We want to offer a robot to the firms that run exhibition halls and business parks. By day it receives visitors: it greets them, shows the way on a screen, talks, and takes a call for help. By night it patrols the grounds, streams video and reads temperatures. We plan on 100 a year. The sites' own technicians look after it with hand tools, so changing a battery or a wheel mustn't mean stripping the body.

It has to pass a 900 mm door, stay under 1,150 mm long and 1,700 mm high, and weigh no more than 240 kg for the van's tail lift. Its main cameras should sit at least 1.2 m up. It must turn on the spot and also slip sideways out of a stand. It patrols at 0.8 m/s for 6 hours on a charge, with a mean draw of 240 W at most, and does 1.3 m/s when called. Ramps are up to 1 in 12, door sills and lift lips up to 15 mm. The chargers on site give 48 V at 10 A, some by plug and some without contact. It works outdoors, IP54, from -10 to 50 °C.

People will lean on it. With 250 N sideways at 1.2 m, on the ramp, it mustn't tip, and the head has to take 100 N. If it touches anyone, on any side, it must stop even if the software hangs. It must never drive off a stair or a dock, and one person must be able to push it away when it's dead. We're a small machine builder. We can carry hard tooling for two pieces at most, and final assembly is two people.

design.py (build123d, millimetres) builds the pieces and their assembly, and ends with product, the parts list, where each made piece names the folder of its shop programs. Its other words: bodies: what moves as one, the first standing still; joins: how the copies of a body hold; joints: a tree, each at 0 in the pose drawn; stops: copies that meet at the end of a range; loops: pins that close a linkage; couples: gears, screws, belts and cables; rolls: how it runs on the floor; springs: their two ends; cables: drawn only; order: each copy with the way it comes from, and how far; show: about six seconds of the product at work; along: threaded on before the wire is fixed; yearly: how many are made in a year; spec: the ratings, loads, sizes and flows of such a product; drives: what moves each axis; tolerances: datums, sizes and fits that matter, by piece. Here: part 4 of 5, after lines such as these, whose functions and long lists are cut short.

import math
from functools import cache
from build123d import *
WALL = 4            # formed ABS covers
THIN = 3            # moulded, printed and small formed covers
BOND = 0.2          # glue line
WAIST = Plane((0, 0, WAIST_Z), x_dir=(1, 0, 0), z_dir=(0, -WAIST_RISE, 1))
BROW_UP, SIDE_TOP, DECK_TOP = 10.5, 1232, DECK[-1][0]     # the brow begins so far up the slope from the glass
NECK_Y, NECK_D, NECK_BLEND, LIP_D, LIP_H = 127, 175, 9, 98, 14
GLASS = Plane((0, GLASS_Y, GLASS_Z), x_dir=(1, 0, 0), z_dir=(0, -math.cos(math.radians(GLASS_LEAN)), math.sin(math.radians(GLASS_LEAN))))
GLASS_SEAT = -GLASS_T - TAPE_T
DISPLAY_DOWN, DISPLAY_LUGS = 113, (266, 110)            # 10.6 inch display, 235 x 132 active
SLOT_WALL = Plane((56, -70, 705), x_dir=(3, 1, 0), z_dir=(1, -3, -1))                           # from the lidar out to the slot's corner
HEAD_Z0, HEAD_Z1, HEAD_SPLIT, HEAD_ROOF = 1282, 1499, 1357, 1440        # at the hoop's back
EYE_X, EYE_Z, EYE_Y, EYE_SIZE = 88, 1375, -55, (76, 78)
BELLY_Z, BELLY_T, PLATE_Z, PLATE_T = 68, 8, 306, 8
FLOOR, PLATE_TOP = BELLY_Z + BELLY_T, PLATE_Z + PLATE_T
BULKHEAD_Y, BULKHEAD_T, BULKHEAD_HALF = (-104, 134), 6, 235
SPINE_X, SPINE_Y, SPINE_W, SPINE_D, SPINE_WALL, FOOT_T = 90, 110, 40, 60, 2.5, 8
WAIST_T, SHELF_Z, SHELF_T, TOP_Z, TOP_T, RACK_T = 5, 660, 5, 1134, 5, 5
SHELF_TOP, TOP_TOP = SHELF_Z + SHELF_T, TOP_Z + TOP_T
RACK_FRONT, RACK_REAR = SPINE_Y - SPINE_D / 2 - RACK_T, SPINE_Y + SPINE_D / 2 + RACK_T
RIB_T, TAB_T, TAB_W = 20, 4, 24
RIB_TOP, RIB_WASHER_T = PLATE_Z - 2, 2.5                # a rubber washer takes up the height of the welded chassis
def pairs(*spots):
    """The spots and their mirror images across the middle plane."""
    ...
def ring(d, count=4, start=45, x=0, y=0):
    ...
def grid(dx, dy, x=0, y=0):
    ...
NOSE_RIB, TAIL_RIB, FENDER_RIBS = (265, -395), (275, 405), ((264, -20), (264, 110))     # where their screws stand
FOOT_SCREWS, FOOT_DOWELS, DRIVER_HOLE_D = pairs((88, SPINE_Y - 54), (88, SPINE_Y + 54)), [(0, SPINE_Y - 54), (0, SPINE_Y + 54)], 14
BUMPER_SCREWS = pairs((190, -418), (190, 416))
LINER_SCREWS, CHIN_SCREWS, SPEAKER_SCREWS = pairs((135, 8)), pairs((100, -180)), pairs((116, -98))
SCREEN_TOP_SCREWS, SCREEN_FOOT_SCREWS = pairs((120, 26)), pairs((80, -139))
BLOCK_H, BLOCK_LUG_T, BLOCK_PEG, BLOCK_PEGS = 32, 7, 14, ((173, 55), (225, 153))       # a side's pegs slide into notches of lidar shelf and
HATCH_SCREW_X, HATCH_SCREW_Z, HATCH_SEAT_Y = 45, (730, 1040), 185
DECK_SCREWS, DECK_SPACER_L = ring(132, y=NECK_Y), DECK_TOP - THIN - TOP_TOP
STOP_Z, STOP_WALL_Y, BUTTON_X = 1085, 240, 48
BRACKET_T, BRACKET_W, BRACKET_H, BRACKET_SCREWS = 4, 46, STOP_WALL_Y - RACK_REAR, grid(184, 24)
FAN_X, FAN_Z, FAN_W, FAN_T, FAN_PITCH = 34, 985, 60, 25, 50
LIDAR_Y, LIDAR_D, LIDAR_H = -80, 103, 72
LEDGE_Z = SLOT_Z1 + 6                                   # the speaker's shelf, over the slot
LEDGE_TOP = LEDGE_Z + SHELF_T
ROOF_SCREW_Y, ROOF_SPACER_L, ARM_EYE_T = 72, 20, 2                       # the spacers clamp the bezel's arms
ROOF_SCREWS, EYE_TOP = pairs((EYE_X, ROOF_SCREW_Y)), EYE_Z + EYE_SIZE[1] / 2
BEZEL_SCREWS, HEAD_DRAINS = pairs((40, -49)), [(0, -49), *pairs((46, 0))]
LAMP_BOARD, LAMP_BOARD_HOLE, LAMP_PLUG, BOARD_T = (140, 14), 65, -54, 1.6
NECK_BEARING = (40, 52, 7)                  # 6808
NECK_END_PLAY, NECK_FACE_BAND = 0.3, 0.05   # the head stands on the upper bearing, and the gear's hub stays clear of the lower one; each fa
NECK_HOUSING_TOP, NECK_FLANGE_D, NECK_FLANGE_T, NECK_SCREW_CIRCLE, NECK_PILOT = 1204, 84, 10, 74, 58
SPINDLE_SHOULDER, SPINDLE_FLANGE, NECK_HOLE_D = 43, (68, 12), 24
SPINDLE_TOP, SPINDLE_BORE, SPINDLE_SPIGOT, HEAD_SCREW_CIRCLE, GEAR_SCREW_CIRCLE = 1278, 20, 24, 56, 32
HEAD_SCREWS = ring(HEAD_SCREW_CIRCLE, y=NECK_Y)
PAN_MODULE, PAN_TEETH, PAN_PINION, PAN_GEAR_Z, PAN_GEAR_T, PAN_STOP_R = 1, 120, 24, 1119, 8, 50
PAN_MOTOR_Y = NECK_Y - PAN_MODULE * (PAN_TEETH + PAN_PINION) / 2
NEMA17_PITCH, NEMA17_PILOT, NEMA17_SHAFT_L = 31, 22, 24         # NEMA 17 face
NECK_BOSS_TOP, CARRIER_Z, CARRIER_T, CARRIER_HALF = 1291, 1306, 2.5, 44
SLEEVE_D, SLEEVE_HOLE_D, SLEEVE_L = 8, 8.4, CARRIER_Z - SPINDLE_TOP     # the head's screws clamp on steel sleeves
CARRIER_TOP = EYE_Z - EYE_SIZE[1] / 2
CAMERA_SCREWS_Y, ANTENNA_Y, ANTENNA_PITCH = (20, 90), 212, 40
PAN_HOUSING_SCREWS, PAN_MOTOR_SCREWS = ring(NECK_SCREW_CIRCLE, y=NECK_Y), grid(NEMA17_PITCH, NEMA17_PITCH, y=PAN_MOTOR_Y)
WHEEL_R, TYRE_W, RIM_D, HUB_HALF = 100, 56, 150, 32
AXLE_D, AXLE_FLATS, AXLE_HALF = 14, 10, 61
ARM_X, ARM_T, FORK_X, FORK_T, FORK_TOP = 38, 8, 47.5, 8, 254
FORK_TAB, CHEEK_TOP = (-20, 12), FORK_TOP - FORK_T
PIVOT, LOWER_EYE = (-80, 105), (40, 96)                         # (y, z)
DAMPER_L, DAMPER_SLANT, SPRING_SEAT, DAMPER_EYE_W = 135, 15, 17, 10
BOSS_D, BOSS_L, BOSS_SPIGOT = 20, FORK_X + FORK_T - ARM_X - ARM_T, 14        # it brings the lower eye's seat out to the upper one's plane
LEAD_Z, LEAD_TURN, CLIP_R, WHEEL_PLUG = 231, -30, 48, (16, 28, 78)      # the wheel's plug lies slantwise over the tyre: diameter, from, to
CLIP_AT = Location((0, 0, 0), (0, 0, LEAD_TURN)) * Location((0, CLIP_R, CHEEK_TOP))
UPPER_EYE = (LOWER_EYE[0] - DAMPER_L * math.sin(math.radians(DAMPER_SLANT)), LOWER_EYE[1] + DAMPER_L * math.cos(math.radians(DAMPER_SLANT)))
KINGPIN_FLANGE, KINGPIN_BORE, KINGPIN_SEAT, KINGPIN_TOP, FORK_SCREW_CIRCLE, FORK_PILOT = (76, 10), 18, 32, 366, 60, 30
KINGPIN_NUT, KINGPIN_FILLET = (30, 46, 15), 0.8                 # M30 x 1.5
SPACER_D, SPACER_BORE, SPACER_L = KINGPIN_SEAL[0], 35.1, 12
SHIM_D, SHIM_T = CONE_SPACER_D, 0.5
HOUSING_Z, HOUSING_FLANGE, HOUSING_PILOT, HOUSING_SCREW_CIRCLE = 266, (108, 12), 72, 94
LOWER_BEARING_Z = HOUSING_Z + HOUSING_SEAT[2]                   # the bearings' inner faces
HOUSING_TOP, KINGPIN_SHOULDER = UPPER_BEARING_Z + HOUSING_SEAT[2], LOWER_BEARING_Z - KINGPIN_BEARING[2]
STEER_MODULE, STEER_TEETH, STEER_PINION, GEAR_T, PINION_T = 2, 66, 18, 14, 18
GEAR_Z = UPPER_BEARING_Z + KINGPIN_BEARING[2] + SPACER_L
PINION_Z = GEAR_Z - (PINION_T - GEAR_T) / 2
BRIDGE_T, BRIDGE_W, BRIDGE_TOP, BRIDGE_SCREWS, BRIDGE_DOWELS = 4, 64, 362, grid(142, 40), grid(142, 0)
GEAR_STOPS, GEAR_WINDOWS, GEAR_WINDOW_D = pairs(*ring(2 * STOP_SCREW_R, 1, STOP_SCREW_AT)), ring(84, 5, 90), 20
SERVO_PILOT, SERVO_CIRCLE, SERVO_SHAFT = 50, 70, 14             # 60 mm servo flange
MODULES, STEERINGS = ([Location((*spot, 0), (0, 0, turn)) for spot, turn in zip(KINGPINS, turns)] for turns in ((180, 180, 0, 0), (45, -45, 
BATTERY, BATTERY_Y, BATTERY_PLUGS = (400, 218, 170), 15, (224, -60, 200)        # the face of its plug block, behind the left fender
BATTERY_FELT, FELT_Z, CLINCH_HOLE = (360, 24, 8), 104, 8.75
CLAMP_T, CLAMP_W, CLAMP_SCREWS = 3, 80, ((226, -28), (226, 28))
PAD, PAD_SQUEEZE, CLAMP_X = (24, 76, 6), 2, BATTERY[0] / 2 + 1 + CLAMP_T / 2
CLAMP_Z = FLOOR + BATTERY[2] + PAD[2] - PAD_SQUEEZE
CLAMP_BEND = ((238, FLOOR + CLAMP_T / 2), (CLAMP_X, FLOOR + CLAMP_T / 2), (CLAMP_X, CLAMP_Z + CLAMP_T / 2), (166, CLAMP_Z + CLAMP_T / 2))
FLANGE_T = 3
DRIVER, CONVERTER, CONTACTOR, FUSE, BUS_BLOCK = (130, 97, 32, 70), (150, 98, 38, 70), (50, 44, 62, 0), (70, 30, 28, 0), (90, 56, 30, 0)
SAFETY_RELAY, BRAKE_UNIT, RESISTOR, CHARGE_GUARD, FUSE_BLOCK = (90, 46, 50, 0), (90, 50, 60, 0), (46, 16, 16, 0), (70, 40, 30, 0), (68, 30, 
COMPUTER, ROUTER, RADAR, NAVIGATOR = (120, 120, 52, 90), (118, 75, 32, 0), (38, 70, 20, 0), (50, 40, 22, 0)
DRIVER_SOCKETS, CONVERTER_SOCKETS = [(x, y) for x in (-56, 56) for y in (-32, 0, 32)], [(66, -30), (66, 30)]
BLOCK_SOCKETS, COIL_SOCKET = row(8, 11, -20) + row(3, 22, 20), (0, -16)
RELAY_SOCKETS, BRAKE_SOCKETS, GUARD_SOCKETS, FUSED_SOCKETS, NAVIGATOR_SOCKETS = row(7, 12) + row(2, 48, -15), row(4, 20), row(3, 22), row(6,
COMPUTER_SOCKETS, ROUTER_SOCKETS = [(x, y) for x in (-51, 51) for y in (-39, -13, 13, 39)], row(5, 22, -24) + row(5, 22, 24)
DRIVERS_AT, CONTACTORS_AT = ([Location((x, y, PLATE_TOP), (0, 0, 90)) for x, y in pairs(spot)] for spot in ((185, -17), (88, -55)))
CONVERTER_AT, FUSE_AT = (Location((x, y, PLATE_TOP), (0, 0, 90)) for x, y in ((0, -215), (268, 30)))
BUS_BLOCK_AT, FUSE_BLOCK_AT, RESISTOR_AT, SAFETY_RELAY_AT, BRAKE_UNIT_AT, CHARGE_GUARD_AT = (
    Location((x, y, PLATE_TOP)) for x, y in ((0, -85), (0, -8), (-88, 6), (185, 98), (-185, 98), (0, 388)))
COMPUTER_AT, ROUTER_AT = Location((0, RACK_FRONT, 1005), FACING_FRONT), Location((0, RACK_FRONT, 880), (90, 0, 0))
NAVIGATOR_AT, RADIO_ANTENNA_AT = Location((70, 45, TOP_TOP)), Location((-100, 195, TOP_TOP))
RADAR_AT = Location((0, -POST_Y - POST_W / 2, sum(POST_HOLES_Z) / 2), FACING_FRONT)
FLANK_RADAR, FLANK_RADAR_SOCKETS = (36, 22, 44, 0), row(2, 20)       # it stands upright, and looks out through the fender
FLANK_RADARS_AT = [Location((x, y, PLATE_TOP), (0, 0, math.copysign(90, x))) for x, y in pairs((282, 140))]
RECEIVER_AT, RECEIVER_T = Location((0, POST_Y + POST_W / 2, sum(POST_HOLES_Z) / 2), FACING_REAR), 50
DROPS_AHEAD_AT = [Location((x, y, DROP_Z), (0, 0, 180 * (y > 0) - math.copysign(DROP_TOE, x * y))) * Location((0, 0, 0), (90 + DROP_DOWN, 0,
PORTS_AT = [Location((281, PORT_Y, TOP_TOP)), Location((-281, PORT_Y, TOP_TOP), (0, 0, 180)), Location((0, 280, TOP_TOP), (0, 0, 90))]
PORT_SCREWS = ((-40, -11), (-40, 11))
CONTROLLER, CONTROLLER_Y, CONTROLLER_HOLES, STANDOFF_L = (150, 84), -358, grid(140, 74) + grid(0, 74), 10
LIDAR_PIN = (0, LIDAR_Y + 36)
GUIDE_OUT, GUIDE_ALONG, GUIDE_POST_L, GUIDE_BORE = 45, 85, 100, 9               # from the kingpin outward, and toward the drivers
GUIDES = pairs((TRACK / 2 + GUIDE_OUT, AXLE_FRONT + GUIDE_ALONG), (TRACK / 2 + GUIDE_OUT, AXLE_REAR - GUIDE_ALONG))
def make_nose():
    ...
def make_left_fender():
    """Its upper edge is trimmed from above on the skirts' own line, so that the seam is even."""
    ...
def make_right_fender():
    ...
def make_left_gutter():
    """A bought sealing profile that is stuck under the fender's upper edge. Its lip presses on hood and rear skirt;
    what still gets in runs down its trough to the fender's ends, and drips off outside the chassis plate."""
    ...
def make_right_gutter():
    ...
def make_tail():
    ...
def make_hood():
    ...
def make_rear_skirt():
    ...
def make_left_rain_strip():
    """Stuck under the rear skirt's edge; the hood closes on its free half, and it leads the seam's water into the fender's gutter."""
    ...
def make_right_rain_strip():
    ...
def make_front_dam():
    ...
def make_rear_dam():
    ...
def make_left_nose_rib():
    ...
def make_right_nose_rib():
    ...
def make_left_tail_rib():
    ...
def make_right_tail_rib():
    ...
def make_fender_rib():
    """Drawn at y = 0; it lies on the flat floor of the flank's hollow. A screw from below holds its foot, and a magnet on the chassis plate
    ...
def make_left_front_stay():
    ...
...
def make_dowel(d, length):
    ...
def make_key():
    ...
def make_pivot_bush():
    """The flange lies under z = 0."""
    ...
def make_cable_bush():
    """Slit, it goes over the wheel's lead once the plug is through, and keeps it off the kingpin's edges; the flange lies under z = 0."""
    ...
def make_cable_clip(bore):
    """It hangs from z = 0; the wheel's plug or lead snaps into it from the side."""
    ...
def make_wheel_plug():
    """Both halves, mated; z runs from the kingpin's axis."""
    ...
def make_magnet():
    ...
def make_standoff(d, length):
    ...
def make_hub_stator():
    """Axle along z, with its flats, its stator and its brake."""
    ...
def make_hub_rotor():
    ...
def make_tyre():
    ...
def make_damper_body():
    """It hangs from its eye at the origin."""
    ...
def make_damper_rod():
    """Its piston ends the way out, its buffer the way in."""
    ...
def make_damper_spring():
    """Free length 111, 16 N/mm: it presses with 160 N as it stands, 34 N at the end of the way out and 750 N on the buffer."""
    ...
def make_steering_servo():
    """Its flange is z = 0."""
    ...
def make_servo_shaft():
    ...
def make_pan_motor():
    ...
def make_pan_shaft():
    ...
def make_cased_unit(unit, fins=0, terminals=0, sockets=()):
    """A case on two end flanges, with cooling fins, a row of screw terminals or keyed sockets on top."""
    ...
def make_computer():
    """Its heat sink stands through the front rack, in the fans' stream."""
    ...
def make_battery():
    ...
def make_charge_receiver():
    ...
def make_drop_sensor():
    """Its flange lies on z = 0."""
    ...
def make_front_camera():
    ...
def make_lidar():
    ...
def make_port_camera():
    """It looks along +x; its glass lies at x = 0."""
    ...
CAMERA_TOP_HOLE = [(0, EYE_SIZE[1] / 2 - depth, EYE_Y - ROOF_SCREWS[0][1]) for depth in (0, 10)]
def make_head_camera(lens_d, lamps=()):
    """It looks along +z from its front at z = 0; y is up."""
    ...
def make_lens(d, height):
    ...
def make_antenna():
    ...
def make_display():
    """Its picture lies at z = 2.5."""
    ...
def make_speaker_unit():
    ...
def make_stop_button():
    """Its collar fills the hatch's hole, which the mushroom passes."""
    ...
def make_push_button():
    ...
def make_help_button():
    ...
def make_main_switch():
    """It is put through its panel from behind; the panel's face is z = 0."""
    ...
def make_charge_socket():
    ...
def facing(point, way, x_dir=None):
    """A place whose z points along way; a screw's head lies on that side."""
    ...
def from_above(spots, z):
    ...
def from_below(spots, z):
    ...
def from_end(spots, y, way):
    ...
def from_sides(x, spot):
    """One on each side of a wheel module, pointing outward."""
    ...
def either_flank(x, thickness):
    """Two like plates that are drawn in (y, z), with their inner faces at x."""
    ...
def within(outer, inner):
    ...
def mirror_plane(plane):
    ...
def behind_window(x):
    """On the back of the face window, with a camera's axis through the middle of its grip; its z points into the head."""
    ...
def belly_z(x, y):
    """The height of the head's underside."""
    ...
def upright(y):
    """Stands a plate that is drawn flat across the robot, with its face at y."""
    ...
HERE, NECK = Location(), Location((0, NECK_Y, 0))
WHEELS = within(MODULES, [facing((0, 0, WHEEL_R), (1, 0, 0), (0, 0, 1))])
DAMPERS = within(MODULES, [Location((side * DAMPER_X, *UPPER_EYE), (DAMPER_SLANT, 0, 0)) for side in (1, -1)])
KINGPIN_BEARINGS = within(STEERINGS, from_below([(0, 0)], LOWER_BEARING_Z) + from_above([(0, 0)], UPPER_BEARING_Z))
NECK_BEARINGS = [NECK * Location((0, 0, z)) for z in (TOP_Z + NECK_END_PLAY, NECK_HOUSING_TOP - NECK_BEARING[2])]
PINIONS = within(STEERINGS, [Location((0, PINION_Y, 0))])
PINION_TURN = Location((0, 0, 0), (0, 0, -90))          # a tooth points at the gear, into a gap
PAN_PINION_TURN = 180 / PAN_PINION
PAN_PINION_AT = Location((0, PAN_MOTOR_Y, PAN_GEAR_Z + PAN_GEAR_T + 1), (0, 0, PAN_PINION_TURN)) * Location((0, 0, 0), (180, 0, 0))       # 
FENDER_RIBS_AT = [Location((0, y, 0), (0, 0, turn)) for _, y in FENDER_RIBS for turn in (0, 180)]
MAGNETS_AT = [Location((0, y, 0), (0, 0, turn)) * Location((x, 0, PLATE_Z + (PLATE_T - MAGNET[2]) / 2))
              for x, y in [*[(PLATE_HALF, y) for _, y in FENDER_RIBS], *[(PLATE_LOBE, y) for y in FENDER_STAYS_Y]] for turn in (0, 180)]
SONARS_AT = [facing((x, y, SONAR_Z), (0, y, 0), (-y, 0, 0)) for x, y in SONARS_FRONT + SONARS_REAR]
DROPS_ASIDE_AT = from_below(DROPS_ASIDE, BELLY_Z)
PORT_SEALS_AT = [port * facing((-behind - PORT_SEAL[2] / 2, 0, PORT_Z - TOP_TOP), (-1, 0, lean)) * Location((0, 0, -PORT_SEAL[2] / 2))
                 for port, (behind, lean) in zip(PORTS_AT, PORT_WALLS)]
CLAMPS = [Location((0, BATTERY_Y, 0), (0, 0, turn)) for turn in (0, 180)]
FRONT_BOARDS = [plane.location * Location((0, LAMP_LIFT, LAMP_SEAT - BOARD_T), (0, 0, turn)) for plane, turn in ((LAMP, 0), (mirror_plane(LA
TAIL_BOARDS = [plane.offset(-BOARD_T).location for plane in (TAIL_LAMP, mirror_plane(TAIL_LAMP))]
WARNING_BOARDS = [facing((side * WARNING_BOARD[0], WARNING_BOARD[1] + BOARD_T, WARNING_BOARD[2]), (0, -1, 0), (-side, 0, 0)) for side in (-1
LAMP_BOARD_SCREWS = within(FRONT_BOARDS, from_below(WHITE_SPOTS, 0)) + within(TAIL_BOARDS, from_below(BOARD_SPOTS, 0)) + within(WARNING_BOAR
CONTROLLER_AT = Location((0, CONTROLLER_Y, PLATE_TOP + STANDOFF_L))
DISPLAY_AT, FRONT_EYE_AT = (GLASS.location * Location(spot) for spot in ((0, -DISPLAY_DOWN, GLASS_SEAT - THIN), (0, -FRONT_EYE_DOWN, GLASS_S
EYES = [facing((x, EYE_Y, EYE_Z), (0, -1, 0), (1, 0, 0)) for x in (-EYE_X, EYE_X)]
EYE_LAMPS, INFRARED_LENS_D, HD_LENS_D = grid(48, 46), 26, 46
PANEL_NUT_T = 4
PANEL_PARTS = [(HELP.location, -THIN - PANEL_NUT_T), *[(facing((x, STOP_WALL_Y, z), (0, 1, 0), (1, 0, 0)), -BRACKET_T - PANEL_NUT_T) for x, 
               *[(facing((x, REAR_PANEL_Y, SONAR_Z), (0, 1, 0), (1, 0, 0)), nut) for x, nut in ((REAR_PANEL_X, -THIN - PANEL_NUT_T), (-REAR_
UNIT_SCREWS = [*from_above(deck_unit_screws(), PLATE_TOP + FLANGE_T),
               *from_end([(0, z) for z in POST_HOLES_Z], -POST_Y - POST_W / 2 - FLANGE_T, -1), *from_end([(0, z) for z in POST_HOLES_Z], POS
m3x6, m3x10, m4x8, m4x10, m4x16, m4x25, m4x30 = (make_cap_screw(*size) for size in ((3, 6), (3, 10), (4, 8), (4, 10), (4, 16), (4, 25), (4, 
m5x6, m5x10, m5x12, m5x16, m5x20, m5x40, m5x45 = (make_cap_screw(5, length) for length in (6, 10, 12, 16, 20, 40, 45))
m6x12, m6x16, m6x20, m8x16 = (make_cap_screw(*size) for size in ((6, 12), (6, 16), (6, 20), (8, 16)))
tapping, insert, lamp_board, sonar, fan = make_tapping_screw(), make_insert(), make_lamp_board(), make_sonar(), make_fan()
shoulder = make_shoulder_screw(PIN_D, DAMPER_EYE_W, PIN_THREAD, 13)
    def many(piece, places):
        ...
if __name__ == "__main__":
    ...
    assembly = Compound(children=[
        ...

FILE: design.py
        *many(make_standoff(5, GUIDE_POST_L), from_above(GUIDES, PLATE_TOP)),  # Guide spacer
        *many(make_cable_clip(GUIDE_BORE), [facing((x, y, PLATE_TOP + GUIDE_POST_L), (0, 0, -1), (-x, 0, 0)) for x, y in GUIDES]),  # Cable guide
        # Spine
        Location((0, 0, PLATE_TOP)) * make_spine_foot(),  # Spine foot-1
        *many(make_spine_tube(), from_above(pairs((SPINE_X, SPINE_Y)), PLATE_TOP + FOOT_T)),  # Spine tube
        WAIST.offset(-WALL - WAIST_T - 0.1).location * make_waist_plate(),  # Waist plate-1
        Location((0, 0, SHELF_Z)) * make_lidar_shelf(),  # Lidar shelf-1
        Location((0, 0, SHELF_TOP)) * make_cable_comb(),  # Cable comb-1
        Location((0, 0, LEDGE_Z)) * make_speaker_shelf(),  # Speaker shelf-1
        upright(RACK_FRONT + RACK_T) * make_front_rack(),  # Front rack-1
        upright(RACK_REAR) * make_rear_rack(),  # Rear rack-1
        Location((0, 0, TOP_Z)) * make_top_plate(),  # Top plate-1
        *many(m8x16, from_above(FOOT_SCREWS, PLATE_TOP + FOOT_T)),  # Spine screw
        # Wheel modules: steering
        *many(make_kingpin_housing(), STEERINGS),  # Kingpin housing
        *many(m6x20, within(STEERINGS, from_above(ring(HOUSING_SCREW_CIRCLE), PLATE_TOP))),  # Housing screw
        *many(make_bearing_cup(), KINGPIN_BEARINGS),  # Kingpin bearing outer ring
        *many(make_bearing_cone(), KINGPIN_BEARINGS),  # Kingpin bearing inner ring
        *many(make_shaft_seal(), within(STEERINGS, from_above([(0, 0)], HOUSING_Z) + from_below([(0, 0)], HOUSING_TOP))),  # Kingpin seal
        *many(make_bearing_spacer(), within(STEERINGS, [Location((0, 0, GEAR_Z - SPACER_L))])),  # Bearing spacer
        *many(make_cone_spacer(), within(STEERINGS, [Location((0, 0, LOWER_BEARING_Z))])),  # Cone spacer
        *many(make_ring(SPACER_BORE, SHIM_D, SHIM_T), within(STEERINGS, [Location((0, 0, LOWER_BEARING_Z + SPACER_L))])),  # Bearing shim
        *many(make_kingpin(), STEERINGS),  # Kingpin
        *many(make_cable_bush(), within(STEERINGS, [Location((0, 0, FORK_TOP - 5)), Location((0, 0, KINGPIN_TOP), (180, 0, 0))])),  # Cable bush
        *many(make_key(), STEERINGS),  # Kingpin key
        *many(make_steering_gear(), within(STEERINGS, [Location((0, 0, GEAR_Z))])),  # Steering gear
        *many(shoulder, within(STEERINGS, from_above(GEAR_STOPS, GEAR_Z + GEAR_T))),  # Steering stop screw
        *many(make_nut(*KINGPIN_NUT), within(STEERINGS, [Location((0, 0, GEAR_Z + GEAR_T))])),  # Kingpin nut
        *many(make_motor_bridge(), PINIONS),  # Motor bridge
        *many(m6x12, from_above(under_bridges(BRIDGE_SCREWS), PLATE_TOP + BRIDGE_T)),  # Bridge screw
        *many(make_steering_servo(), within(PINIONS, [Location((0, 0, BRIDGE_TOP))])),  # Steering servo
        *many(make_servo_shaft(), within(PINIONS, [Location((0, 0, BRIDGE_TOP)) * PINION_TURN])),  # Steering servo shaft
        *many(m5x10, within(PINIONS, from_below(ring(SERVO_CIRCLE), BRIDGE_TOP - BRIDGE_T))),  # Servo screw
        *many(make_steering_pinion(), within(PINIONS, [Location((0, 0, PINION_Z)) * PINION_TURN])),  # Steering pinion
        *many(make_ring(5.3, 20, 1.5, HANG), within(PINIONS, [Location((0, 0, PINION_Z))])),  # Pinion washer
        *many(m5x10, within(PINIONS, from_below([(0, 0)], PINION_Z - 1.5))),  # Pinion screw
        # Wheel modules: fork, suspension and wheel
        *many(make_fork_crown(), within(MODULES, [Location((0, 0, CHEEK_TOP))])),  # Fork crown
        *many(make_fork_cheek(), within(MODULES, either_flank(FORK_X, FORK_T))),  # Fork cheek
        *many(m6x16, within(MODULES, from_below(ring(FORK_SCREW_CIRCLE), CHEEK_TOP))),  # Fork screw
        *many(make_cable_clip(WHEEL_PLUG[0]), within(MODULES, [CLIP_AT])),  # Cable clip
        *many(make_wheel_plug(), within(MODULES, [CLIP_AT * facing((0, -CLIP_R, LEAD_Z - CHEEK_TOP), (0, 1, 0))])),  # Wheel plug
        *many(make_pivot_bush(), within(MODULES, from_sides(FORK_X, PIVOT))),  # Pivot bush
        *many(make_swing_arm(), within(MODULES, either_flank(ARM_X, ARM_T))),  # Swing arm
        *many(shoulder, within(MODULES, from_sides(ARM_X + ARM_T, PIVOT))),  # Pivot screw
        *many(make_damper_body(), DAMPERS),  # Damper body
        *many(make_damper_rod(), DAMPERS),  # Damper rod
        *many(make_damper_spring(), within(DAMPERS, [Location((0, 0, SPRING_SEAT - DAMPER_L))])),  # Damper spring
        *many(shoulder, within(MODULES, from_sides(FORK_X + FORK_T, UPPER_EYE))),  # Upper damper screw
        *many(shoulder, within(MODULES, from_sides(ARM_X + ARM_T + BOSS_L, LOWER_EYE))),  # Lower damper screw
        *many(make_damper_boss(), within(MODULES, from_sides(ARM_X + ARM_T, LOWER_EYE))),  # Damper boss
        *many(make_hub_stator(), WHEELS),  # Hub motor stator
        *many(make_hub_rotor(), WHEELS),  # Hub motor rotor
        *many(make_tyre(), WHEELS),  # Tyre
        *many(make_nut(AXLE_D, 21, 12.8), within(MODULES, from_sides(ARM_X + ARM_T, (0, WHEEL_R)))),  # Axle nut
        # Supply and base electrics
        Location((0, BATTERY_Y, FLOOR)) * make_battery(),  # Battery-1
        *many(make_battery_clamp(), CLAMPS),  # Battery clamp
        *many(make_battery_pad(), within(CLAMPS, [Location((CLAMP_BEND[-1][0] + PAD[0] / 2 + 2, 0, CLAMP_Z - PAD[2]))])),  # Battery pad
        *many(make_clinch_nut(), within(CLAMPS, from_above(CLAMP_SCREWS, FLOOR + CLAMP_T))),  # Clamp nut
        *many(m6x16, from_below(clamp_screws(), BELLY_Z)),  # Clamp screw
        *many(make_battery_felt(), [facing((0, y + way * BULKHEAD_T / 2, FELT_Z), (0, way, 0), (1, 0, 0)) for y, way in zip(BULKHEAD_Y, (1, -1))]),  # Battery felt
        *many(make_cased_unit(DRIVER, fins=9, sockets=DRIVER_SOCKETS), DRIVERS_AT),  # Wheel driver
        CONVERTER_AT * make_cased_unit(CONVERTER, fins=11, sockets=CONVERTER_SOCKETS),  # Converter-1
        *many(make_cased_unit(CONTACTOR, terminals=2, sockets=[COIL_SOCKET]), CONTACTORS_AT),  # Contactor
        RESISTOR_AT * make_cased_unit(RESISTOR, terminals=2),  # Precharge resistor-1
        FUSE_AT * make_cased_unit(FUSE, terminals=2),  # Main fuse-1
        BUS_BLOCK_AT * make_cased_unit(BUS_BLOCK, terminals=4, sockets=BLOCK_SOCKETS),  # Distribution block-1
        FUSE_BLOCK_AT * make_cased_unit(FUSE_BLOCK, sockets=FUSED_SOCKETS),  # Fuse block-1
        CHARGE_GUARD_AT * make_cased_unit(CHARGE_GUARD, sockets=GUARD_SOCKETS),  # Charge guard-1
        SAFETY_RELAY_AT * make_cased_unit(SAFETY_RELAY, sockets=RELAY_SOCKETS),  # Safety relay-1
        BRAKE_UNIT_AT * make_cased_unit(BRAKE_UNIT, sockets=BRAKE_SOCKETS),  # Brake release unit-1
        *many(make_drop_sensor(), DROPS_AHEAD_AT + DROPS_ASIDE_AT),  # Drop sensor
        RADAR_AT * make_cased_unit(RADAR),  # Radar-1
        *many(make_cased_unit(FLANK_RADAR, sockets=FLANK_RADAR_SOCKETS), FLANK_RADARS_AT),  # Flank radar
        RECEIVER_AT * make_charge_receiver(),  # Charge receiver-1
        *many(m4x8, UNIT_SCREWS),  # Unit screw
        *many(make_standoff(3, STANDOFF_L), from_above(PLATE_TAPS[3], PLATE_TOP)),  # Standoff
        CONTROLLER_AT * make_controller_board(),  # Controller board-1
        *many(m3x6, from_above(PLATE_TAPS[3], PLATE_TOP + STANDOFF_L + BOARD_T)),  # Board screw
        # Base covers
        HERE * make_front_bumper(),  # Front bumper-1
        HERE * make_rear_bumper(),  # Rear bumper-1
        HERE * safety_edge(0),  # Front safety edge-1
        HERE * safety_edge(1),  # Rear safety edge-1
        HERE * make_left_sill_edge(),  # Left safety edge-1
        HERE * make_right_sill_edge(),  # Right safety edge-1
        *many(sonar, SONARS_AT),  # Ultrasonic sensor
        PANEL_PARTS[4][0] * make_charge_socket(),  # Charge socket-1
        PANEL_PARTS[5][0] * make_main_switch(),  # Main switch-1
        *many(insert, from_below(BUMPER_SCREWS, FLOOR)),  # Bumper insert
        *many(m5x16, from_below(BUMPER_SCREWS, BELLY_Z)),  # Bumper screw
        HERE * make_nose(),  # Nose-1
        HERE * make_left_nose_rib(),  # Left nose rib-1
        HERE * make_right_nose_rib(),  # Right nose rib-1
        HERE * make_tail(),  # Tail-1
        HERE * make_left_tail_rib(),  # Left tail rib-1
        HERE * make_right_tail_rib(),  # Right tail rib-1
        HERE * make_tail_stay(),  # Tail stay-1
        HERE * make_left_fender(),  # Left fender-1
        HERE * make_right_fender(),  # Right fender-1
        HERE * make_left_gutter(),  # Left gutter seal-1
        HERE * make_right_gutter(),  # Right gutter seal-1
        *many(make_fender_rib(), FENDER_RIBS_AT),  # Fender rib
        HERE * make_left_front_stay(),  # Left front stay-1
        HERE * make_right_front_stay(),  # Right front stay-1
        HERE * make_left_rear_stay(),  # Left rear stay-1
        HERE * make_right_rear_stay(),  # Right rear stay-1
        *many(make_magnet(), MAGNETS_AT),  # Fender magnet
        *many(insert, from_below(rib_screws(), FLOOR) + from_above(pairs(NOSE_RIB, TAIL_RIB), RIB_TOP)),  # Rib insert
        *many(make_ring(5.3, 15, RIB_WASHER_T), from_above(pairs(NOSE_RIB, TAIL_RIB), RIB_TOP)),  # Rib washer
        *many(m5x16, from_below(rib_screws(), BELLY_Z)),  # Lower rib screw
        *many(m5x20, from_above(pairs(NOSE_RIB, TAIL_RIB), PLATE_TOP)),  # Upper rib screw
        HERE * make_band_centre(),  # Light band-1
        HERE * make_left_lamp_housing(),  # Left lamp housing-1
        HERE * make_right_lamp_housing(),  # Right lamp housing-1
        HERE * make_left_lamp_lens(),  # Left lamp lens-1
        HERE * make_right_lamp_lens(),  # Right lamp lens-1
        HERE * make_left_tail_lens(),  # Left tail lens-1
        HERE * make_right_tail_lens(),  # Right tail lens-1
        *many(m5x10, from_above(LIGHT_SCREWS, PLATE_TOP + TAB_T)),  # Band screw
        *many(make_white_lamp_board(), FRONT_BOARDS),  # White lamp board
        *many(lamp_board, [*TAIL_BOARDS, WARNING_BOARDS[0]]),  # Red lamp board
        WARNING_BOARDS[1] * lamp_board,  # Blue lamp board-1
        *many(tapping, LAMP_BOARD_SCREWS),  # Lamp screw
        HERE * make_hood(),  # Hood-1
        HERE * make_rear_skirt(),  # Rear skirt-1
        HERE * make_left_rain_strip(),  # Left rain strip-1
        HERE * make_right_rain_strip(),  # Right rain strip-1
        WAIST.location * make_front_dam(),  # Front dam-1
        WAIST.location * make_rear_dam(),  # Rear dam-1
        HERE * make_collar(),  # Collar-1
        *many(make_ring(5.3, 15, 2), within([WAIST.location], from_above(WAIST_TAPS[5], 0))),  # Skirt washer
        *many(m5x12, within([WAIST.location], from_above(WAIST_TAPS[5], 2))),  # Skirt screw
        # Waist and torso
        Location((*LIDAR_PIN, SHELF_Z)) * make_dowel(4, 10),  # Lidar pin-1
        Location((0, LIDAR_Y, SHELF_TOP)) * make_lidar(),  # Lidar-1
        *many(m6x12, from_below([(0, LIDAR_Y)], SHELF_Z)),  # Lidar screw
        COMPUTER_AT * make_computer(),  # Edge computer-1
        ROUTER_AT * make_cased_unit(ROUTER, sockets=ROUTER_SOCKETS),  # Router-1
        NAVIGATOR_AT * make_cased_unit(NAVIGATOR, sockets=NAVIGATOR_SOCKETS),  # Satellite receiver-1
        *many(m4x8, from_end(rack_screws(), RACK_FRONT - FLANGE_T, -1) + from_above(TOP_TAPS[4], TOP_TOP + FLANGE_T)),  # Rack screw
        RADIO_ANTENNA_AT * make_antenna(),  # Radio antenna-1
        *many(m4x10, from_below(RADIO_SCREWS, TOP_Z)),  # Antenna screw
        *many(fan, from_end(pairs((FAN_X, FAN_Z)), RACK_REAR, 1)),  # Fan
        *many(m4x30, from_end(fan_screws(), RACK_REAR + FAN_T, 1)),  # Fan screw
        *many(make_port_camera(), PORTS_AT),  # Surround camera
        *many(m4x10, from_below(in_plan(PORTS_AT, PORT_SCREWS), TOP_Z)),  # Surround camera screw
        HERE * make_slot_floor(),  # Slot floor-1
        HERE * make_slot_ceiling(),  # Slot ceiling-1
        HERE * make_sound_mesh(),  # Sound mesh-1
        SLOT_WALL.location * make_left_slot_wall(),  # Left slot wall-1
        mirror_plane(SLOT_WALL).location * make_right_slot_wall(),  # Right slot wall-1
        HERE * make_lidar_seal(),  # Lidar seal-1
        *many(m5x10, from_above(LINER_SCREWS, SHELF_TOP + TAB_T)),  # Slot wall screw
        Location((0, SPEAKER_SCREWS[0][1], LEDGE_TOP)) * make_speaker_unit(),  # Speaker and microphone unit-1
        HERE * make_chin(),  # Chin strip-1
        *many(m4x8, from_above(LEDGE_TAPS[4], LEDGE_TOP + THIN)),  # Shelf screw
        HERE * make_surround(),  # Screen surround-1
        GLASS.offset(GLASS_SEAT).location * make_glass_tape(),  # Glass tape-1
        HERE * make_cover_glass(),  # Cover glass-1
        DISPLAY_AT * make_display(),  # Display-1
        *many(make_display_rail(), within([DISPLAY_AT], from_above(grid(DISPLAY_LUGS[0], 0), 0))),  # Display rail
        *many(tapping, within([DISPLAY_AT], from_below(grid(*DISPLAY_LUGS), -10))),  # Display screw
        FRONT_EYE_AT * make_front_camera(),  # Front camera-1
        FRONT_EYE_AT * Location((0, 0, -THIN - BOND / 2)) * make_camera_sleeve(),  # Camera sleeve-1
        HERE * make_brow_seal(),  # Brow seal-1
        HERE * make_left_screen_seal(),  # Left screen seal-1
        HERE * make_right_screen_seal(),  # Right screen seal-1
        *many(make_screen_bracket(), [Location((x, 0, 0)) for x, _ in SCREEN_TOP_SCREWS]),  # Screen bracket
        *many(make_screen_post(), [Location((x, 0, 0)) for x, _ in SCREEN_FOOT_SCREWS]),  # Screen post
        *many(insert, from_below(SCREEN_FOOT_SCREWS, LEDGE_TOP)),  # Screen insert
        *many(m5x10, from_above(SCREEN_TOP_SCREWS, TOP_TOP + TAB_T) + from_below(SCREEN_FOOT_SCREWS, LEDGE_Z)),  # Screen screw
        HERE * make_left_side(),  # Left side-1
        HERE * make_right_side(),  # Right side-1
        HERE * make_left_lower_block(),  # Left lower block-1
        HERE * make_right_lower_block(),  # Right lower block-1
        HERE * make_left_upper_block(),  # Left upper block-1
        HERE * make_right_upper_block(),  # Right upper block-1
        *many(make_port_seal(), PORT_SEALS_AT),  # Port seal
        *many(m5x12, from_end(SIDE_SCREWS, RACK_REAR + BLOCK_LUG_T, 1)),  # Side screw
        HERE * make_hatch(),  # Service hatch-1
        HERE * make_vent_mesh(),  # Vent mesh-1

        HERE * make_fan_duct(),  # Fan duct-1
        HERE * make_lower_hatch_block(),  # Lower hatch block-1
        HERE * make_upper_hatch_block(),  # Upper hatch block-1
        facing((0, RACK_REAR, STOP_Z), (0, 1, 0), (1, 0, 0)) * make_button_bracket(),  # Button bracket-1
        *many(m4x8, from_end(BRACKET_SPOTS, RACK_REAR + BRACKET_T, 1)),  # Button bracket screw
        PANEL_PARTS[1][0] * make_stop_button(),  # Emergency stop button-1
        PANEL_PARTS[2][0] * make_push_button(),  # Reset button-1
        PANEL_PARTS[3][0] * make_push_button(),  # Brake release button-1
        *many(m5x45, from_end(HATCH_SCREWS, HATCH_SEAT_Y, 1)),  # Hatch screw
        HERE * make_deck(),  # Torso deck-1
        HERE * make_deck_seal(),  # Deck seal-1
        PANEL_PARTS[0][0] * make_help_button(),  # Help button-1
        *many(make_nut(22, 26, PANEL_NUT_T), [place * Location((0, 0, z)) for place, z in PANEL_PARTS]),  # Panel nut
        *many(make_standoff(5, DECK_SPACER_L), from_above(DECK_SCREWS, TOP_TOP)),  # Deck spacer
        *many(m5x10, from_above(DECK_SCREWS, DECK_TOP)),  # Deck screw
        # Neck
        NECK * make_neck_housing(),  # Neck housing-1
        *many(m4x16, from_below(PAN_HOUSING_SCREWS, TOP_Z)),  # Neck housing screw
        *many(make_race(46.2, *NECK_BEARING[1:]), NECK_BEARINGS),  # Neck bearing outer ring
        *many(make_race(NECK_BEARING[0], 45.8, NECK_BEARING[2]), NECK_BEARINGS),  # Neck bearing inner ring
        NECK * make_neck_spindle(),  # Neck spindle-1
        NECK * Location((0, 0, PAN_GEAR_Z)) * make_pan_gear(),  # Pan gear-1
        *many(m4x25, from_below(ring(GEAR_SCREW_CIRCLE, y=NECK_Y), PAN_GEAR_Z)),  # Pan gear screw
        *many(m5x6, from_above([(0, NECK_Y - PAN_STOP_R)], PAN_GEAR_Z + PAN_GEAR_T) + from_below([(0, NECK_Y + PAN_STOP_R)], TOP_Z)),  # Pan stop screw
        Location((0, PAN_MOTOR_Y, TOP_TOP)) * make_pan_motor(),  # Pan motor-1
        Location((0, PAN_MOTOR_Y, TOP_TOP), (0, 0, PAN_PINION_TURN)) * make_pan_shaft(),  # Pan motor shaft-1
        *many(m3x10, from_below(PAN_MOTOR_SCREWS, TOP_Z)),  # Pan motor screw
        PAN_PINION_AT * make_pan_pinion(),  # Pan pinion-1
        PAN_PINION_AT * facing((8, 0, -PAN_PINION_HUB[1] / 2), (1, 0, 0)) * make_set_screw(),  # Pan set screw-1
        # Head
        HERE * make_neck_boss(),  # Neck boss-1
        HERE * make_head_shell(),  # Head shell-1
        HERE * make_head_saddle(),  # Head saddle-1
        HERE * make_camera_carrier(),  # Camera carrier-1
        *many(make_ring(5.3, SLEEVE_D, SLEEVE_L), from_above(HEAD_SCREWS, SPINDLE_TOP)),  # Head sleeve
        *many(m5x40, from_above(HEAD_SCREWS, CARRIER_Z + CARRIER_T)),  # Head screw
        EYES[0] * make_head_camera(INFRARED_LENS_D, EYE_LAMPS),  # Infrared camera-1
        EYES[0] * Location((0, 0, -5)) * make_lens(INFRARED_LENS_D, 4.5),  # Infrared lens-1
        *many(make_lens(17, 3.5), within(EYES[:1], from_above(EYE_LAMPS, -3))),  # Infrared lamp
        EYES[1] * make_head_camera(HD_LENS_D),  # HD camera-1
        EYES[1] * Location((0, 0, -5)) * make_lens(HD_LENS_D, 4.5),  # HD lens-1
        Location((0, ANTENNA_Y, CARRIER_TOP)) * make_antenna(),  # Satellite antenna-1
        *many(m4x10, from_below(CAMERA_SCREWS + ANTENNA_SCREWS, CARRIER_TOP - CARRIER_T)),  # Carrier screw
        *many(make_standoff(4, ROOF_SPACER_L), from_above(ROOF_SCREWS, EYE_TOP + ARM_EYE_T)),  # Roof spacer
        HERE * make_head_cover(),  # Head cover-1
        *many(make_button_screw(10), from_above(ROOF_SCREWS, sloped(HEAD_ROOF, ROOF_SCREWS[0][1] - 3))),  # Head cover screw
        HERE * make_bezel(),  # Face bezel-1
        *many(make_bezel_arm(), [Location((x, 0, 0)) for x in (-EYE_X, EYE_X)]),  # Bezel arm
        HERE * make_left_warning_lens(),  # Left warning lens-1
        HERE * make_right_warning_lens(),  # Right warning lens-1
        HERE * make_face_window(),  # Face window-1
        *many(make_eye_seal(), [behind_window(x) for x in (-EYE_X, EYE_X)]),  # Eye seal
        *many(tapping, from_below(BEZEL_SCREWS, belly_z(*BEZEL_SCREWS[0]) - 0.1)),  # Bezel screw
    ])


# ---------------------------------------------------------------- product
WHITE, GREY, DARK, BLACK = "#ecebea paint", "#515359 paint", "#34373d paint", "#17181a paint"
CORNERS = ("front left", "front right", "rear left", "rear right")
UP, DOWN, LEFT, RIGHT, AHEAD, BEHIND = (0, 0, 1), (0, 0, -1), (1, 0, 0), (-1, 0, 0), (0, -1, 0), (0, 1, 0)


def made(material, finish, *names):
    return {name: {"folder": name.lower().replace(" ", "_"), "material": material, "finish": finish} for name in names}


def standard(size, *names, **more):
    return {name: {"bought": size, **more} for name in names}


def unit(name, finish, grams, material=None, threads=None):
    return {"bought": name, "finish": finish, "grams": grams, **({"material": material} if material else {}), **({"threads": threads} if threads else {})}


def thread(d, pitch, start, end, male=False):
    return {"male": male, "d": d, "pitch": pitch, "from": list(start), "to": list(end)}


def tapped(d, pitch, spots, z0, z1):
    return [thread(d, pitch, (x, y, z0), (x, y, z1)) for x, y in spots]


def spacer(d, pitch, length, grams):
    ends = [thread(d, pitch, (0, 0, 0), (0, 0, -2 * d), True), thread(d, pitch, (0, 0, length), (0, 0, length - 2.4 * d))]
    return unit(f"hexagon spacer M{d} x {length}, male and female", "zinc steel", grams, "steel", ends)


def copies(name, *numbers):
    return [f"{name}-{k}" for k in numbers or (1,)]


def first(name, count):
    return copies(name, *range(1, count + 1))


def share(name, k, each=1):
    """The copies of a piece that belong to the k-th of several like groups."""
    return copies(name, *range(k * each + 1, (k + 1) * each + 1))


def singles(*names):
    return [f"{name}-1" for name in names]


def put(names, way=None, travel=None):
    step = {"put": [names] if isinstance(names, str) else names}
    return {**step, "from": list(way), "travel": travel} if way else step


def carry(name, *path):
    return {"put": [name], "path": [list(move) for move in path]}


def built(name, way, travel, *steps):
    """A group that is built on the bench, and the step that brings it."""
    return [{"group": name, "steps": list(steps)}, put("@" + name, way, travel)]


def place_of(place, *point):
    return list((place * Location(point)).position)


def way_of(place, *way):
    return [round(v, 6) for v in (place * Location(way)).position - place.position]


HUB_MOTOR = "hub servo motor 200 mm, 48 V 350 W, 15 N m rated, with solid tyre, 4096 pulse encoder and 20 N m spring brake"
STEERING_SERVO = "integrated servo motor 48 V 100 W with battery-free multi-turn absolute encoder, CAN driver and planetary gearbox 16:1"
PAN_MOTOR = "closed-loop stepper motor NEMA 17, 48 V, 0.7 N m, with battery-free multi-turn absolute encoder and CAN driver"
DAMPER = "coil-over damper 143 mm, stroke 45, with 10 mm eyes and buffer, spring 16 N/mm of free length 111"
INFRARED, HD = "infrared and thermal camera, PoE 6 W, with four lamps", "HD zoom camera, PoE 5 W"
LOCK, PATCH = " with thread lock", " with nylon lock patch"
PANEL_THREAD = [thread(22, 1, (0, 0, 0), (0, 0, -14), True)]
CAMERA_THREADS = [thread(4, 0.7, (0, -EYE_SIZE[1] / 2, EYE_Y - y), (0, 10 - EYE_SIZE[1] / 2, EYE_Y - y)) for y in CAMERA_SCREWS_Y] + [thread(4, 0.7, *CAMERA_TOP_HOLE)]

pieces = {
    **made("ABS", WHITE, "Hood", "Rear skirt", "Left side", "Right side", "Service hatch", "Collar", "Head shell"),
    **made("ABS", GREY, "Nose", "Tail", "Left fender", "Right fender"),
    **made("acrylic", "#060708 plastic", "Face window"),
    **made("ABS", DARK, "Screen surround", "Torso deck", "Head cover"),
    **made("ABS", "#26282b paint", "Slot floor", "Slot ceiling"),
    **made("PA12", WHITE, "Chin strip"),
    **made("PA12", DARK, "Neck boss", "Face bezel", "Light band", "Left lamp housing", "Right lamp housing"),
    **made("PA12", "#26282b paint", "Left slot wall", "Right slot wall"),
    **made("PA12", BLACK, "Front bumper", "Rear bumper"),
    **made("PA12", "grey plastic", "Left nose rib", "Right nose rib", "Left tail rib", "Right tail rib", "Left lower block", "Right lower block",
           "Left upper block", "Right upper block", "Lower hatch block", "Upper hatch block", "Screen bracket", "Screen post", "Head saddle", "Tail stay", "Bezel arm",
           "Left front stay", "Right front stay", "Left rear stay", "Right rear stay", "Fan duct", "Display rail", "Camera sleeve"),
    **made("ABS", "grey plastic", "Fender rib"),
    **made("PETG", "#cfe0ff plastic", "Left lamp lens", "Right lamp lens"),         # opal
    **made("PETG", "#e23a52 plastic", "Right warning lens", "Left tail lens", "Right tail lens"),       # translucent, in the colour of their lamps
    **made("PETG", "#3f6fe6 plastic", "Left warning lens"),
    **made("mild steel S235", BLACK, "Belly plate", "Bulkhead", "Post", "Wheel well", "Chassis plate", "Spine foot", "Spine tube", "Waist plate", "Lidar shelf", "Speaker shelf",
           "Front rack", "Rear rack", "Top plate", "Battery clamp"),
    **made("mild steel S235", "zinc steel", "Motor bridge", "Button bracket"),
    **made("structural steel S355", "zinc steel", "Fork crown", "Fork cheek", "Swing arm", "Damper boss"),
    **made("steel C45", "zinc steel", "Kingpin"),
    **made("steel C45", "blackened steel", "Bearing spacer", "Cone spacer", "Steering gear", "Steering pinion", "Pan gear", "Pan pinion"),
    **made("aluminium 6061-T6", "aluminium", "Kingpin housing", "Neck housing", "Neck spindle"),
    **made("aluminium 5052-H32", "aluminium", "Camera carrier"),
    **made("rubber EPDM", "black rubber", "Cable comb", "Port seal"),
    **made("foam", "black plastic", "Glass tape", "Battery pad", "Front dam", "Rear dam", "Eye seal"),        # closed-cell, self-adhesive
    **made("felt", "grey plastic", "Battery felt"),         # polyester, self-adhesive
    **made("FR4", "green plastic", "Controller board"),
    **made("FR4", "white plastic", "White lamp board", "Red lamp board", "Blue lamp board"),

    # Machine screws are locked by thread lock or a nylon patch; near plastics always by the patch, as thread lock would crack them.
    **standard("ISO4762 M3x6" + PATCH, "Board screw"),
    **standard("ISO4762 M3x10" + LOCK, "Pan motor screw"),
    **standard("ISO4762 M4x8" + PATCH, "Unit screw", "Rack screw", "Shelf screw", "Button bracket screw"),
    **standard("ISO4762 M4x10" + PATCH, "Surround camera screw", "Carrier screw", "Antenna screw"),
    **standard("ISO4762 M4x16" + PATCH, "Neck housing screw"),
    **standard("ISO4762 M4x25" + LOCK, "Pan gear screw"),
    **standard("ISO4762 M4x30" + PATCH, "Fan screw"),
    **standard("ISO4762 M5x6" + LOCK, "Pan stop screw"),
    **standard("ISO4762 M5x10" + PATCH, "Servo screw", "Pinion screw", "Band screw", "Slot wall screw", "Screen screw", "Deck screw", finish="zinc steel"),
    **standard("ISO4762 M5x12" + PATCH, "Skirt screw", "Side screw", finish="zinc steel"),
    **standard("ISO4762 M5x16" + PATCH, "Lower rib screw", "Bumper screw", finish="zinc steel"),
    **standard("ISO4762 M5x20" + PATCH, "Upper rib screw", finish="zinc steel"),
    **standard("ISO4762 M5x40" + PATCH, "Head screw"),
    **standard("ISO4762 M5x45" + PATCH, "Hatch screw", finish="zinc steel"),
    **standard("ISO4762 M6x12" + LOCK, "Bridge screw", "Lidar screw"),
    **standard("ISO4762 M6x16" + LOCK, "Fork screw", "Clamp screw", finish="zinc steel"),
    **standard("ISO4762 M6x20" + LOCK, "Housing screw", finish="zinc steel"),
    **standard("ISO4762 M8x16" + LOCK, "Spine screw"),
    **standard("ISO7380 M4x10" + PATCH, "Head cover screw", finish="stainless steel"),
    **standard("ISO4026 M3x6" + LOCK, "Pan set screw"),
    **standard("TAPPING 2.9x9.5", "Lamp screw", "Display screw", "Bezel screw"),
    **standard("CLINCH M6", "Clamp nut"),
    **standard("ISO4032 M14x1.5" + LOCK, "Axle nut"),
    **standard("INSERT M5x8", "Rib insert", "Screen insert", "Bumper insert"),
    **standard("ISO2338 4x10", "Lidar pin"),
    **standard("ISO2338 6x12", "Chassis dowel"),
    "Kingpin bearing outer ring": unit("tapered roller bearing 32007, 35 x 62 x 18, packed with grease", "steel", 75, "steel"),
    "Kingpin bearing inner ring": unit("tapered roller bearing 32007, 35 x 62 x 18, packed with grease", "steel", 150, "steel"),
    "Kingpin seal": unit("shaft seal DIN 3760 AS 42 x 62 x 7", "black rubber", 16, "rubber NBR"),
    "Kingpin nut": unit("thin nut ISO 8675 M30 x 1.5" + LOCK, "zinc steel", 130, "steel", [thread(KINGPIN_NUT[0], 1.5, (0, 0, 0), (0, 0, KINGPIN_NUT[2]))]),
    "Neck bearing outer ring": unit("sealed ball bearing 6808-2RS, 40 x 52 x 7", "steel", 18, "steel"),
    "Neck bearing inner ring": unit("sealed ball bearing 6808-2RS, 40 x 52 x 7", "steel", 15, "steel"),
    "Kingpin key": unit("parallel key DIN 6885 A 6 x 6 x 12", "steel", 3, "steel"),
    "Pinion washer": unit("large washer 5.3 x 20 x 1.5", "zinc steel", 3, "steel"),
    "Skirt washer": unit("heavy washer DIN 7349 M5, 5.3 x 15 x 2", "zinc steel", 2.4, "steel"),
    "Bearing shim": unit("precision shim rings 35 x 40, stacked to suit from 0.1, 0.15, 0.2, 0.3 and 0.5", "steel", 1.1, "steel"),
    "Head sleeve": unit("spacer sleeve 5.3 x 8 x 28", "zinc steel", 6, "steel"),
    "Rib washer": unit("self-adhesive rubber washer 5.3 x 15 x 2.5", "black rubber", 0.5, "rubber EPDM"),
    "Fender magnet": unit("neodymium block magnet 20 x 10 x 10, N45, 110 N", "nickel", 15),
    "Cable clip": unit("screw-in nylon snap clip for 16 mm, M5", "black plastic", 4, "PA6", [thread(5, 0.8, (0, 0, 0), (0, 0, 7), True)]),
    "Cable guide": unit("screw-in nylon cable guide with a slit eye of 9 mm, M5", "black plastic", 2, "PA6", [thread(5, 0.8, (0, 0, 0), (0, 0, 7), True)]),
    "Wheel plug": unit("sealed in-line motor connector 16 mm, keyed, 3 x 30 A and 10 signal pins", "black plastic", 25, "PA6"),
    **{f"{way} way trim": unit("rubber edge trim for 8 mm plate, cut to length", "black rubber", grams, "rubber EPDM") for way, grams in (("Rear", 12), ("Small", 5))},
    **{f"{name} seal": unit(f"self-adhesive closed-cell EPDM foam strip {size}, cut to length", "black rubber", grams, "foam")
       for name, size, grams in (("Lidar", "6 x 4", 3), ("Brow", "12 x 6", 5), ("Left screen", "28 x 3", 6), ("Right screen", "28 x 3", 6), ("Deck", "16 x 8", 18))},
    **{f"{side} rain strip": unit("self-adhesive rubber strip 20 x 2, cut to length", "black rubber", 7, "rubber EPDM") for side in ("Left", "Right")},
    **{f"{side} gutter seal": unit("self-adhesive EPDM sponge profile 26 x 20 with lip and gutter, cut to length", "black rubber", 70, "foam") for side in ("Left", "Right")},
    "Vent mesh": unit("self-adhesive water-repellent vent mesh 136 x 74", "black plastic", 4, "fabric"),
    "Outlet mesh": unit("self-adhesive water-repellent vent mesh 150 x 124", "black plastic", 6, "fabric"),
    "Sound mesh": unit("self-adhesive water-repellent acoustic mesh, cut to shape", "black plastic", 3, "fabric"),
    "Tie mount": unit("self-adhesive cable tie mount 19 x 19, acrylic adhesive, with a 3.6 mm cable tie", "black plastic", 1.5, "PA6"),
    "Cable bush": unit("slit push-in nylon cable bush for an 18 mm hole, bore 10", "black plastic", 2, "PA6"),
    "Pivot bush": unit("flanged wrapped bush ISO 3547 10 x 12 x 9, flange 18 x 1, bronze with PTFE lining", "bronze", 3.5, "bronze"),
    **{name: unit("shoulder screw ISO 7379 10 x 10, M8, with thread lock", "zinc steel", 20, "steel", [thread(8, 1.25, (0, 0, 0), (0, 0, -13), True)])
       for name in ("Pivot screw", "Steering stop screw", "Upper damper screw", "Lower damper screw")},
    "Standoff": spacer(3, 0.5, STANDOFF_L, 2),
    "Roof spacer": spacer(4, 0.7, ROOF_SPACER_L, 7),
    "Deck spacer": spacer(5, 0.8, DECK_SPACER_L, 42),
    "Guide spacer": spacer(5, 0.8, GUIDE_POST_L, 42),
    "Panel nut": unit("panel nut M22 x 1", "black plastic", 2, "PA6", [thread(22, 1, (0, 0, 0), (0, 0, PANEL_NUT_T))]),

    "Hub motor stator": unit(HUB_MOTOR, "steel", 3200, "steel", [thread(AXLE_D, 1.5, (0, 0, way * (ARM_X + 4)), (0, 0, way * AXLE_HALF), True) for way in (1, -1)]),
    "Hub motor rotor": unit(HUB_MOTOR, BLACK, 2300, "aluminium"),
    "Tyre": unit(HUB_MOTOR, "black rubber", 800, "rubber"),
    "Damper body": unit(DAMPER, "#202225 paint", 55, "aluminium"),
    "Damper rod": unit(DAMPER, "chrome", 45, "steel"),
    "Damper spring": unit(DAMPER, "zinc steel", 45, "spring steel"),
    "Steering servo": unit(STEERING_SERVO, BLACK, 1700, "aluminium", tapped(5, 0.8, ring(SERVO_CIRCLE), 0, 10)),
    "Steering servo shaft": unit(STEERING_SERVO, "steel", 90, "steel", tapped(5, 0.8, [(0, 0)], PINION_Z - BRIDGE_TOP, PINION_Z - BRIDGE_TOP + 12)),
    "Pan motor": unit(PAN_MOTOR, BLACK, 560, "steel", tapped(3, 0.5, grid(NEMA17_PITCH, NEMA17_PITCH), 0, 6.5)),
    "Pan motor shaft": unit(PAN_MOTOR, "steel", 7, "steel"),
    "Battery": unit("LiFePO4 battery 48 V 30 Ah with protection board, thermistor and built-in 100 W heater, which the charger feeds until the cells are at 5 degrees", "#24476e paint", 17000),
    "Wheel driver": unit("two-channel brushless servo driver 48 V, 2 x 15 A, 30 A peak, CAN, with two-channel STO, and brake outputs that have a reduced holding voltage, their own supply input and a release input", "aluminium", 550),
    "Converter": unit("DC-DC converter 48 V to 12 V 240 W", "aluminium", 700),
    "Contactor": unit("DC contactor 48 V 100 A with mirror contact, coil 12 V 2 W", "black plastic", 350),
    "Precharge resistor": unit("aluminium-housed resistor 47 ohm", "aluminium", 30, "aluminium"),
    "Fuse block": unit("five-way blade fuse block 12 V 20 A", "black plastic", 70),
    "Charge guard": unit("ideal diode module 60 V with two inputs, each with a 15 A fuse", "aluminium", 120),
    "Brake release unit": unit("brake release supply 48 V 2 A with its own buffer battery, protection board and thermistor", "grey plastic", 450),
    "Main fuse": unit("fuse holder with 58 V 60 A fuse", "black plastic", 90),
    "Distribution block": unit("two-pole fused distribution block 58 V 100 A with CAN hub", "grey plastic", 220),
    "Safety relay": unit("configurable two-channel safety relay 12 V 2 W, with edge inputs, monitored reset, feedback loop, a delayed output, STO outputs and brake contacts", "#e0b81c plastic", 250),
    "Drop sensor": unit("infrared time-of-flight drop sensor 18 mm, 12 V 0.3 W, RS485", "black plastic", 25),
    "Radar": unit("millimetre-wave radar 77 GHz, 12 V 2.5 W, CAN", "black plastic", 90),
    "Flank radar": unit("short-range millimetre-wave radar 60 GHz, 160 degrees wide, 12 V 1 W, RS485", "black plastic", 45),
    "Charge receiver": unit("contactless charge receiver 48 V 10 A, air gap to 50 mm", "black plastic", 1500),
    **{f"{end} safety edge": unit("foam safety bumper with rubber skin, cut to contour, normally closed", "black rubber", 150, "foam") for end in ("Front", "Rear")},
    **{f"{side} safety edge": unit("safety switch strip 12 x 11, 1100 long, normally closed", "black rubber", 130, "rubber EPDM") for side in ("Left", "Right")},
    "Ultrasonic sensor": unit("ultrasonic sensor 18 mm, 12 V 0.2 W, RS485", "#17181a plastic", 15),
    "Charge socket": unit("capped charge socket 22 mm, 60 V 15 A", "black plastic", 25, None, PANEL_THREAD),
    "Main switch": unit("battery isolator with key, for a 22 mm hole, 60 V 100 A", "black plastic", 130, None, [thread(22, 1, (0, 0, -THIN), (0, 0, 7), True)]),
    "Emergency stop button": unit("latching emergency stop button 22 mm with 42 mm collar, two normally closed contacts", "#c8201c plastic", 75, None, PANEL_THREAD),
    "Reset button": unit("sealed push button 22 mm, blue", "#2a5fa8 plastic", 35, None, PANEL_THREAD),
    "Brake release button": unit("sealed push button 22 mm, black", "black plastic", 35, None, PANEL_THREAD),
    "Help button": unit("sealed push button 22 mm with oblong cap", "#9c1a26 plastic", 35, None, PANEL_THREAD),
    "Lidar": unit("16-line lidar, PoE 9 W", "#1f4f86 paint", 850, "aluminium", tapped(6, 1, [(0, 0)], 0, 9)),
    "Edge computer": unit("fanless edge computer 12 V 45 W", "#3c4046 paint", 1200, "aluminium"),
    "Router": unit("4G and Wi-Fi router 12 V 8 W, with eight-port PoE switch (802.3af) and step-up supply", "black plastic", 450),
    "Satellite receiver": unit("GNSS receiver with inertial unit and antenna supply, USB 5 V 1 W", "aluminium", 70),
    "Radio antenna": unit("4G and Wi-Fi puck antenna 70 mm", "black plastic", 110, None, tapped(4, 0.7, pairs((ANTENNA_PITCH / 2, 0)), 0, 10)),
    "Fan": unit("fan 60 x 25, 12 V 2 W, 40 m3/h", "black plastic", 60),
    "Surround camera": unit("wide-angle network camera, PoE 2 W", "#0c0d0f plastic", 70, None, tapped(4, 0.7, PORT_SCREWS, 0, 8)),
    "Front camera": unit("wide-angle bullet camera 14 mm, USB 5 V 1 W", "black plastic", 12),
    "Speaker and microphone unit": unit("amplified speaker unit with six-microphone array, 12 V 10 W, USB", "black plastic", 450),
    "Display": unit("display 10.6 inch, 12 V 7 W, HDMI", "#2a2e35 plastic", 600),
    "Cover glass": unit("toughened cover glass 3 mm, smoked, cut to size", "#0a0b0d plastic", 740, "glass"),
    "Infrared camera": unit(INFRARED, "#121316 paint", 650, "aluminium", CAMERA_THREADS),
    "Infrared lens": unit(INFRARED, "#23262e plastic", 8, "glass"),
    "Infrared lamp": unit(INFRARED, "#b9bcc2 plastic", 2),
    "HD camera": unit(HD, "#121316 paint", 650, "aluminium", CAMERA_THREADS),
    "HD lens": unit(HD, "#23262e plastic", 18, "glass"),
    "Satellite antenna": unit("active satellite antenna 70 mm, 5 V 0.2 W", "white plastic", 130, None, tapped(4, 0.7, pairs((ANTENNA_PITCH / 2, 0)), 0, 10)),
}
pieces["Kingpin"]["threads"] = [thread(KINGPIN_NUT[0], 1.5, (0, 0, GEAR_Z + GEAR_T + 2), (0, 0, KINGPIN_TOP), True)]
NECK_FACES = {"Neck housing": [(NECK_BEARING[1] / 2 - 1, 0, z) for z in (TOP_Z + NECK_END_PLAY + NECK_BEARING[2], NECK_HOUSING_TOP - NECK_BEARING[2])],
              "Neck spindle": [(GEAR_SCREW_CIRCLE / 2, 0, TOP_Z), (SPINDLE_SHOULDER / 2 - 0.5, 0, NECK_HOUSING_TOP)]}
tolerances = {name: {"general": "ISO 2768-mK", "features": [{"at": list(spot), "place": NECK_FACE_BAND} for spot in spots]} for name, spots in NECK_FACES.items()}

HEAD = [*singles("Neck spindle", "Pan gear", "Pan stop screw", "Neck boss", "Head shell", "Head saddle", "Camera carrier", "Infrared camera", "Infrared lens", "HD camera", "HD lens",
                 "Satellite antenna", "Head cover", "Face bezel", "Left warning lens", "Right warning lens", "Face window", "Blue lamp board"), "Red lamp board-3", *copies("Lamp screw", 9, 10, 11, 12),
        *first("Neck bearing inner ring", 2), *first("Carrier screw", 6), *first("Roof spacer", 2), *first("Head cover screw", 2), *first("Bezel screw", 2), *first("Bezel arm", 2), *first("Eye seal", 2),
        *[copy for name in ("Pan gear screw", "Head screw", "Head sleeve", "Infrared lamp") for copy in first(name, 4)]]
# The ranges of head and steering are the controller's; screw heads are their hard stops, at 170 and 94 degrees.
bodies = {"frame": ["Chassis plate-1"], "head": HEAD, "pan pinion": singles("Pan motor shaft", "Pan pinion", "Pan set screw")}
joints = [{"name": "head pan", "type": "hinge", "on": "frame", "moves": "head", "at": [0, NECK_Y, TOP_Z], "axis": UP, "range": [-150, 150]},
          {"name": "pan pinion", "type": "hinge", "on": "frame", "moves": "pan pinion", "at": [0, PAN_MOTOR_Y, TOP_Z], "axis": UP}]
couples = [{"follows": "pan pinion", "drive": "head pan", "ratio": -PAN_TEETH / PAN_PINION, "between": ["Pan pinion-1", "Pan gear-1"]}]
drives = [{"joint": "head pan", "by": ["Pan motor-1", "Pan motor shaft-1"], "rated": 3, "peak": 3.3, "speed": 60}]
stops, loops, springs = [], [], []

UPRIGHTS = [*first("Bulkhead", 2), *first("Post", 2), *first("Wheel well", 4)]
STAYS = singles("Left front stay", "Right front stay", "Left rear stay", "Right rear stay")
# Chassis, spine, forks and swing arms are MIG welded, the chassis in short stitches with seam sealer round the wells.
# Blocks, ribs and magnets are bonded with methacrylate; lenses, window, ultrasonic and drop sensors are set in silicone.
joins = [*[[copy, plate_copy, "weld"] for copy in UPRIGHTS for plate_copy in singles("Belly plate", "Chassis plate")],
         *[[copy, tube, "weld"] for tube in first("Spine tube", 2) for copy in singles("Spine foot", "Waist plate", "Lidar shelf", "Speaker shelf", "Front rack", "Rear rack", "Top plate")],
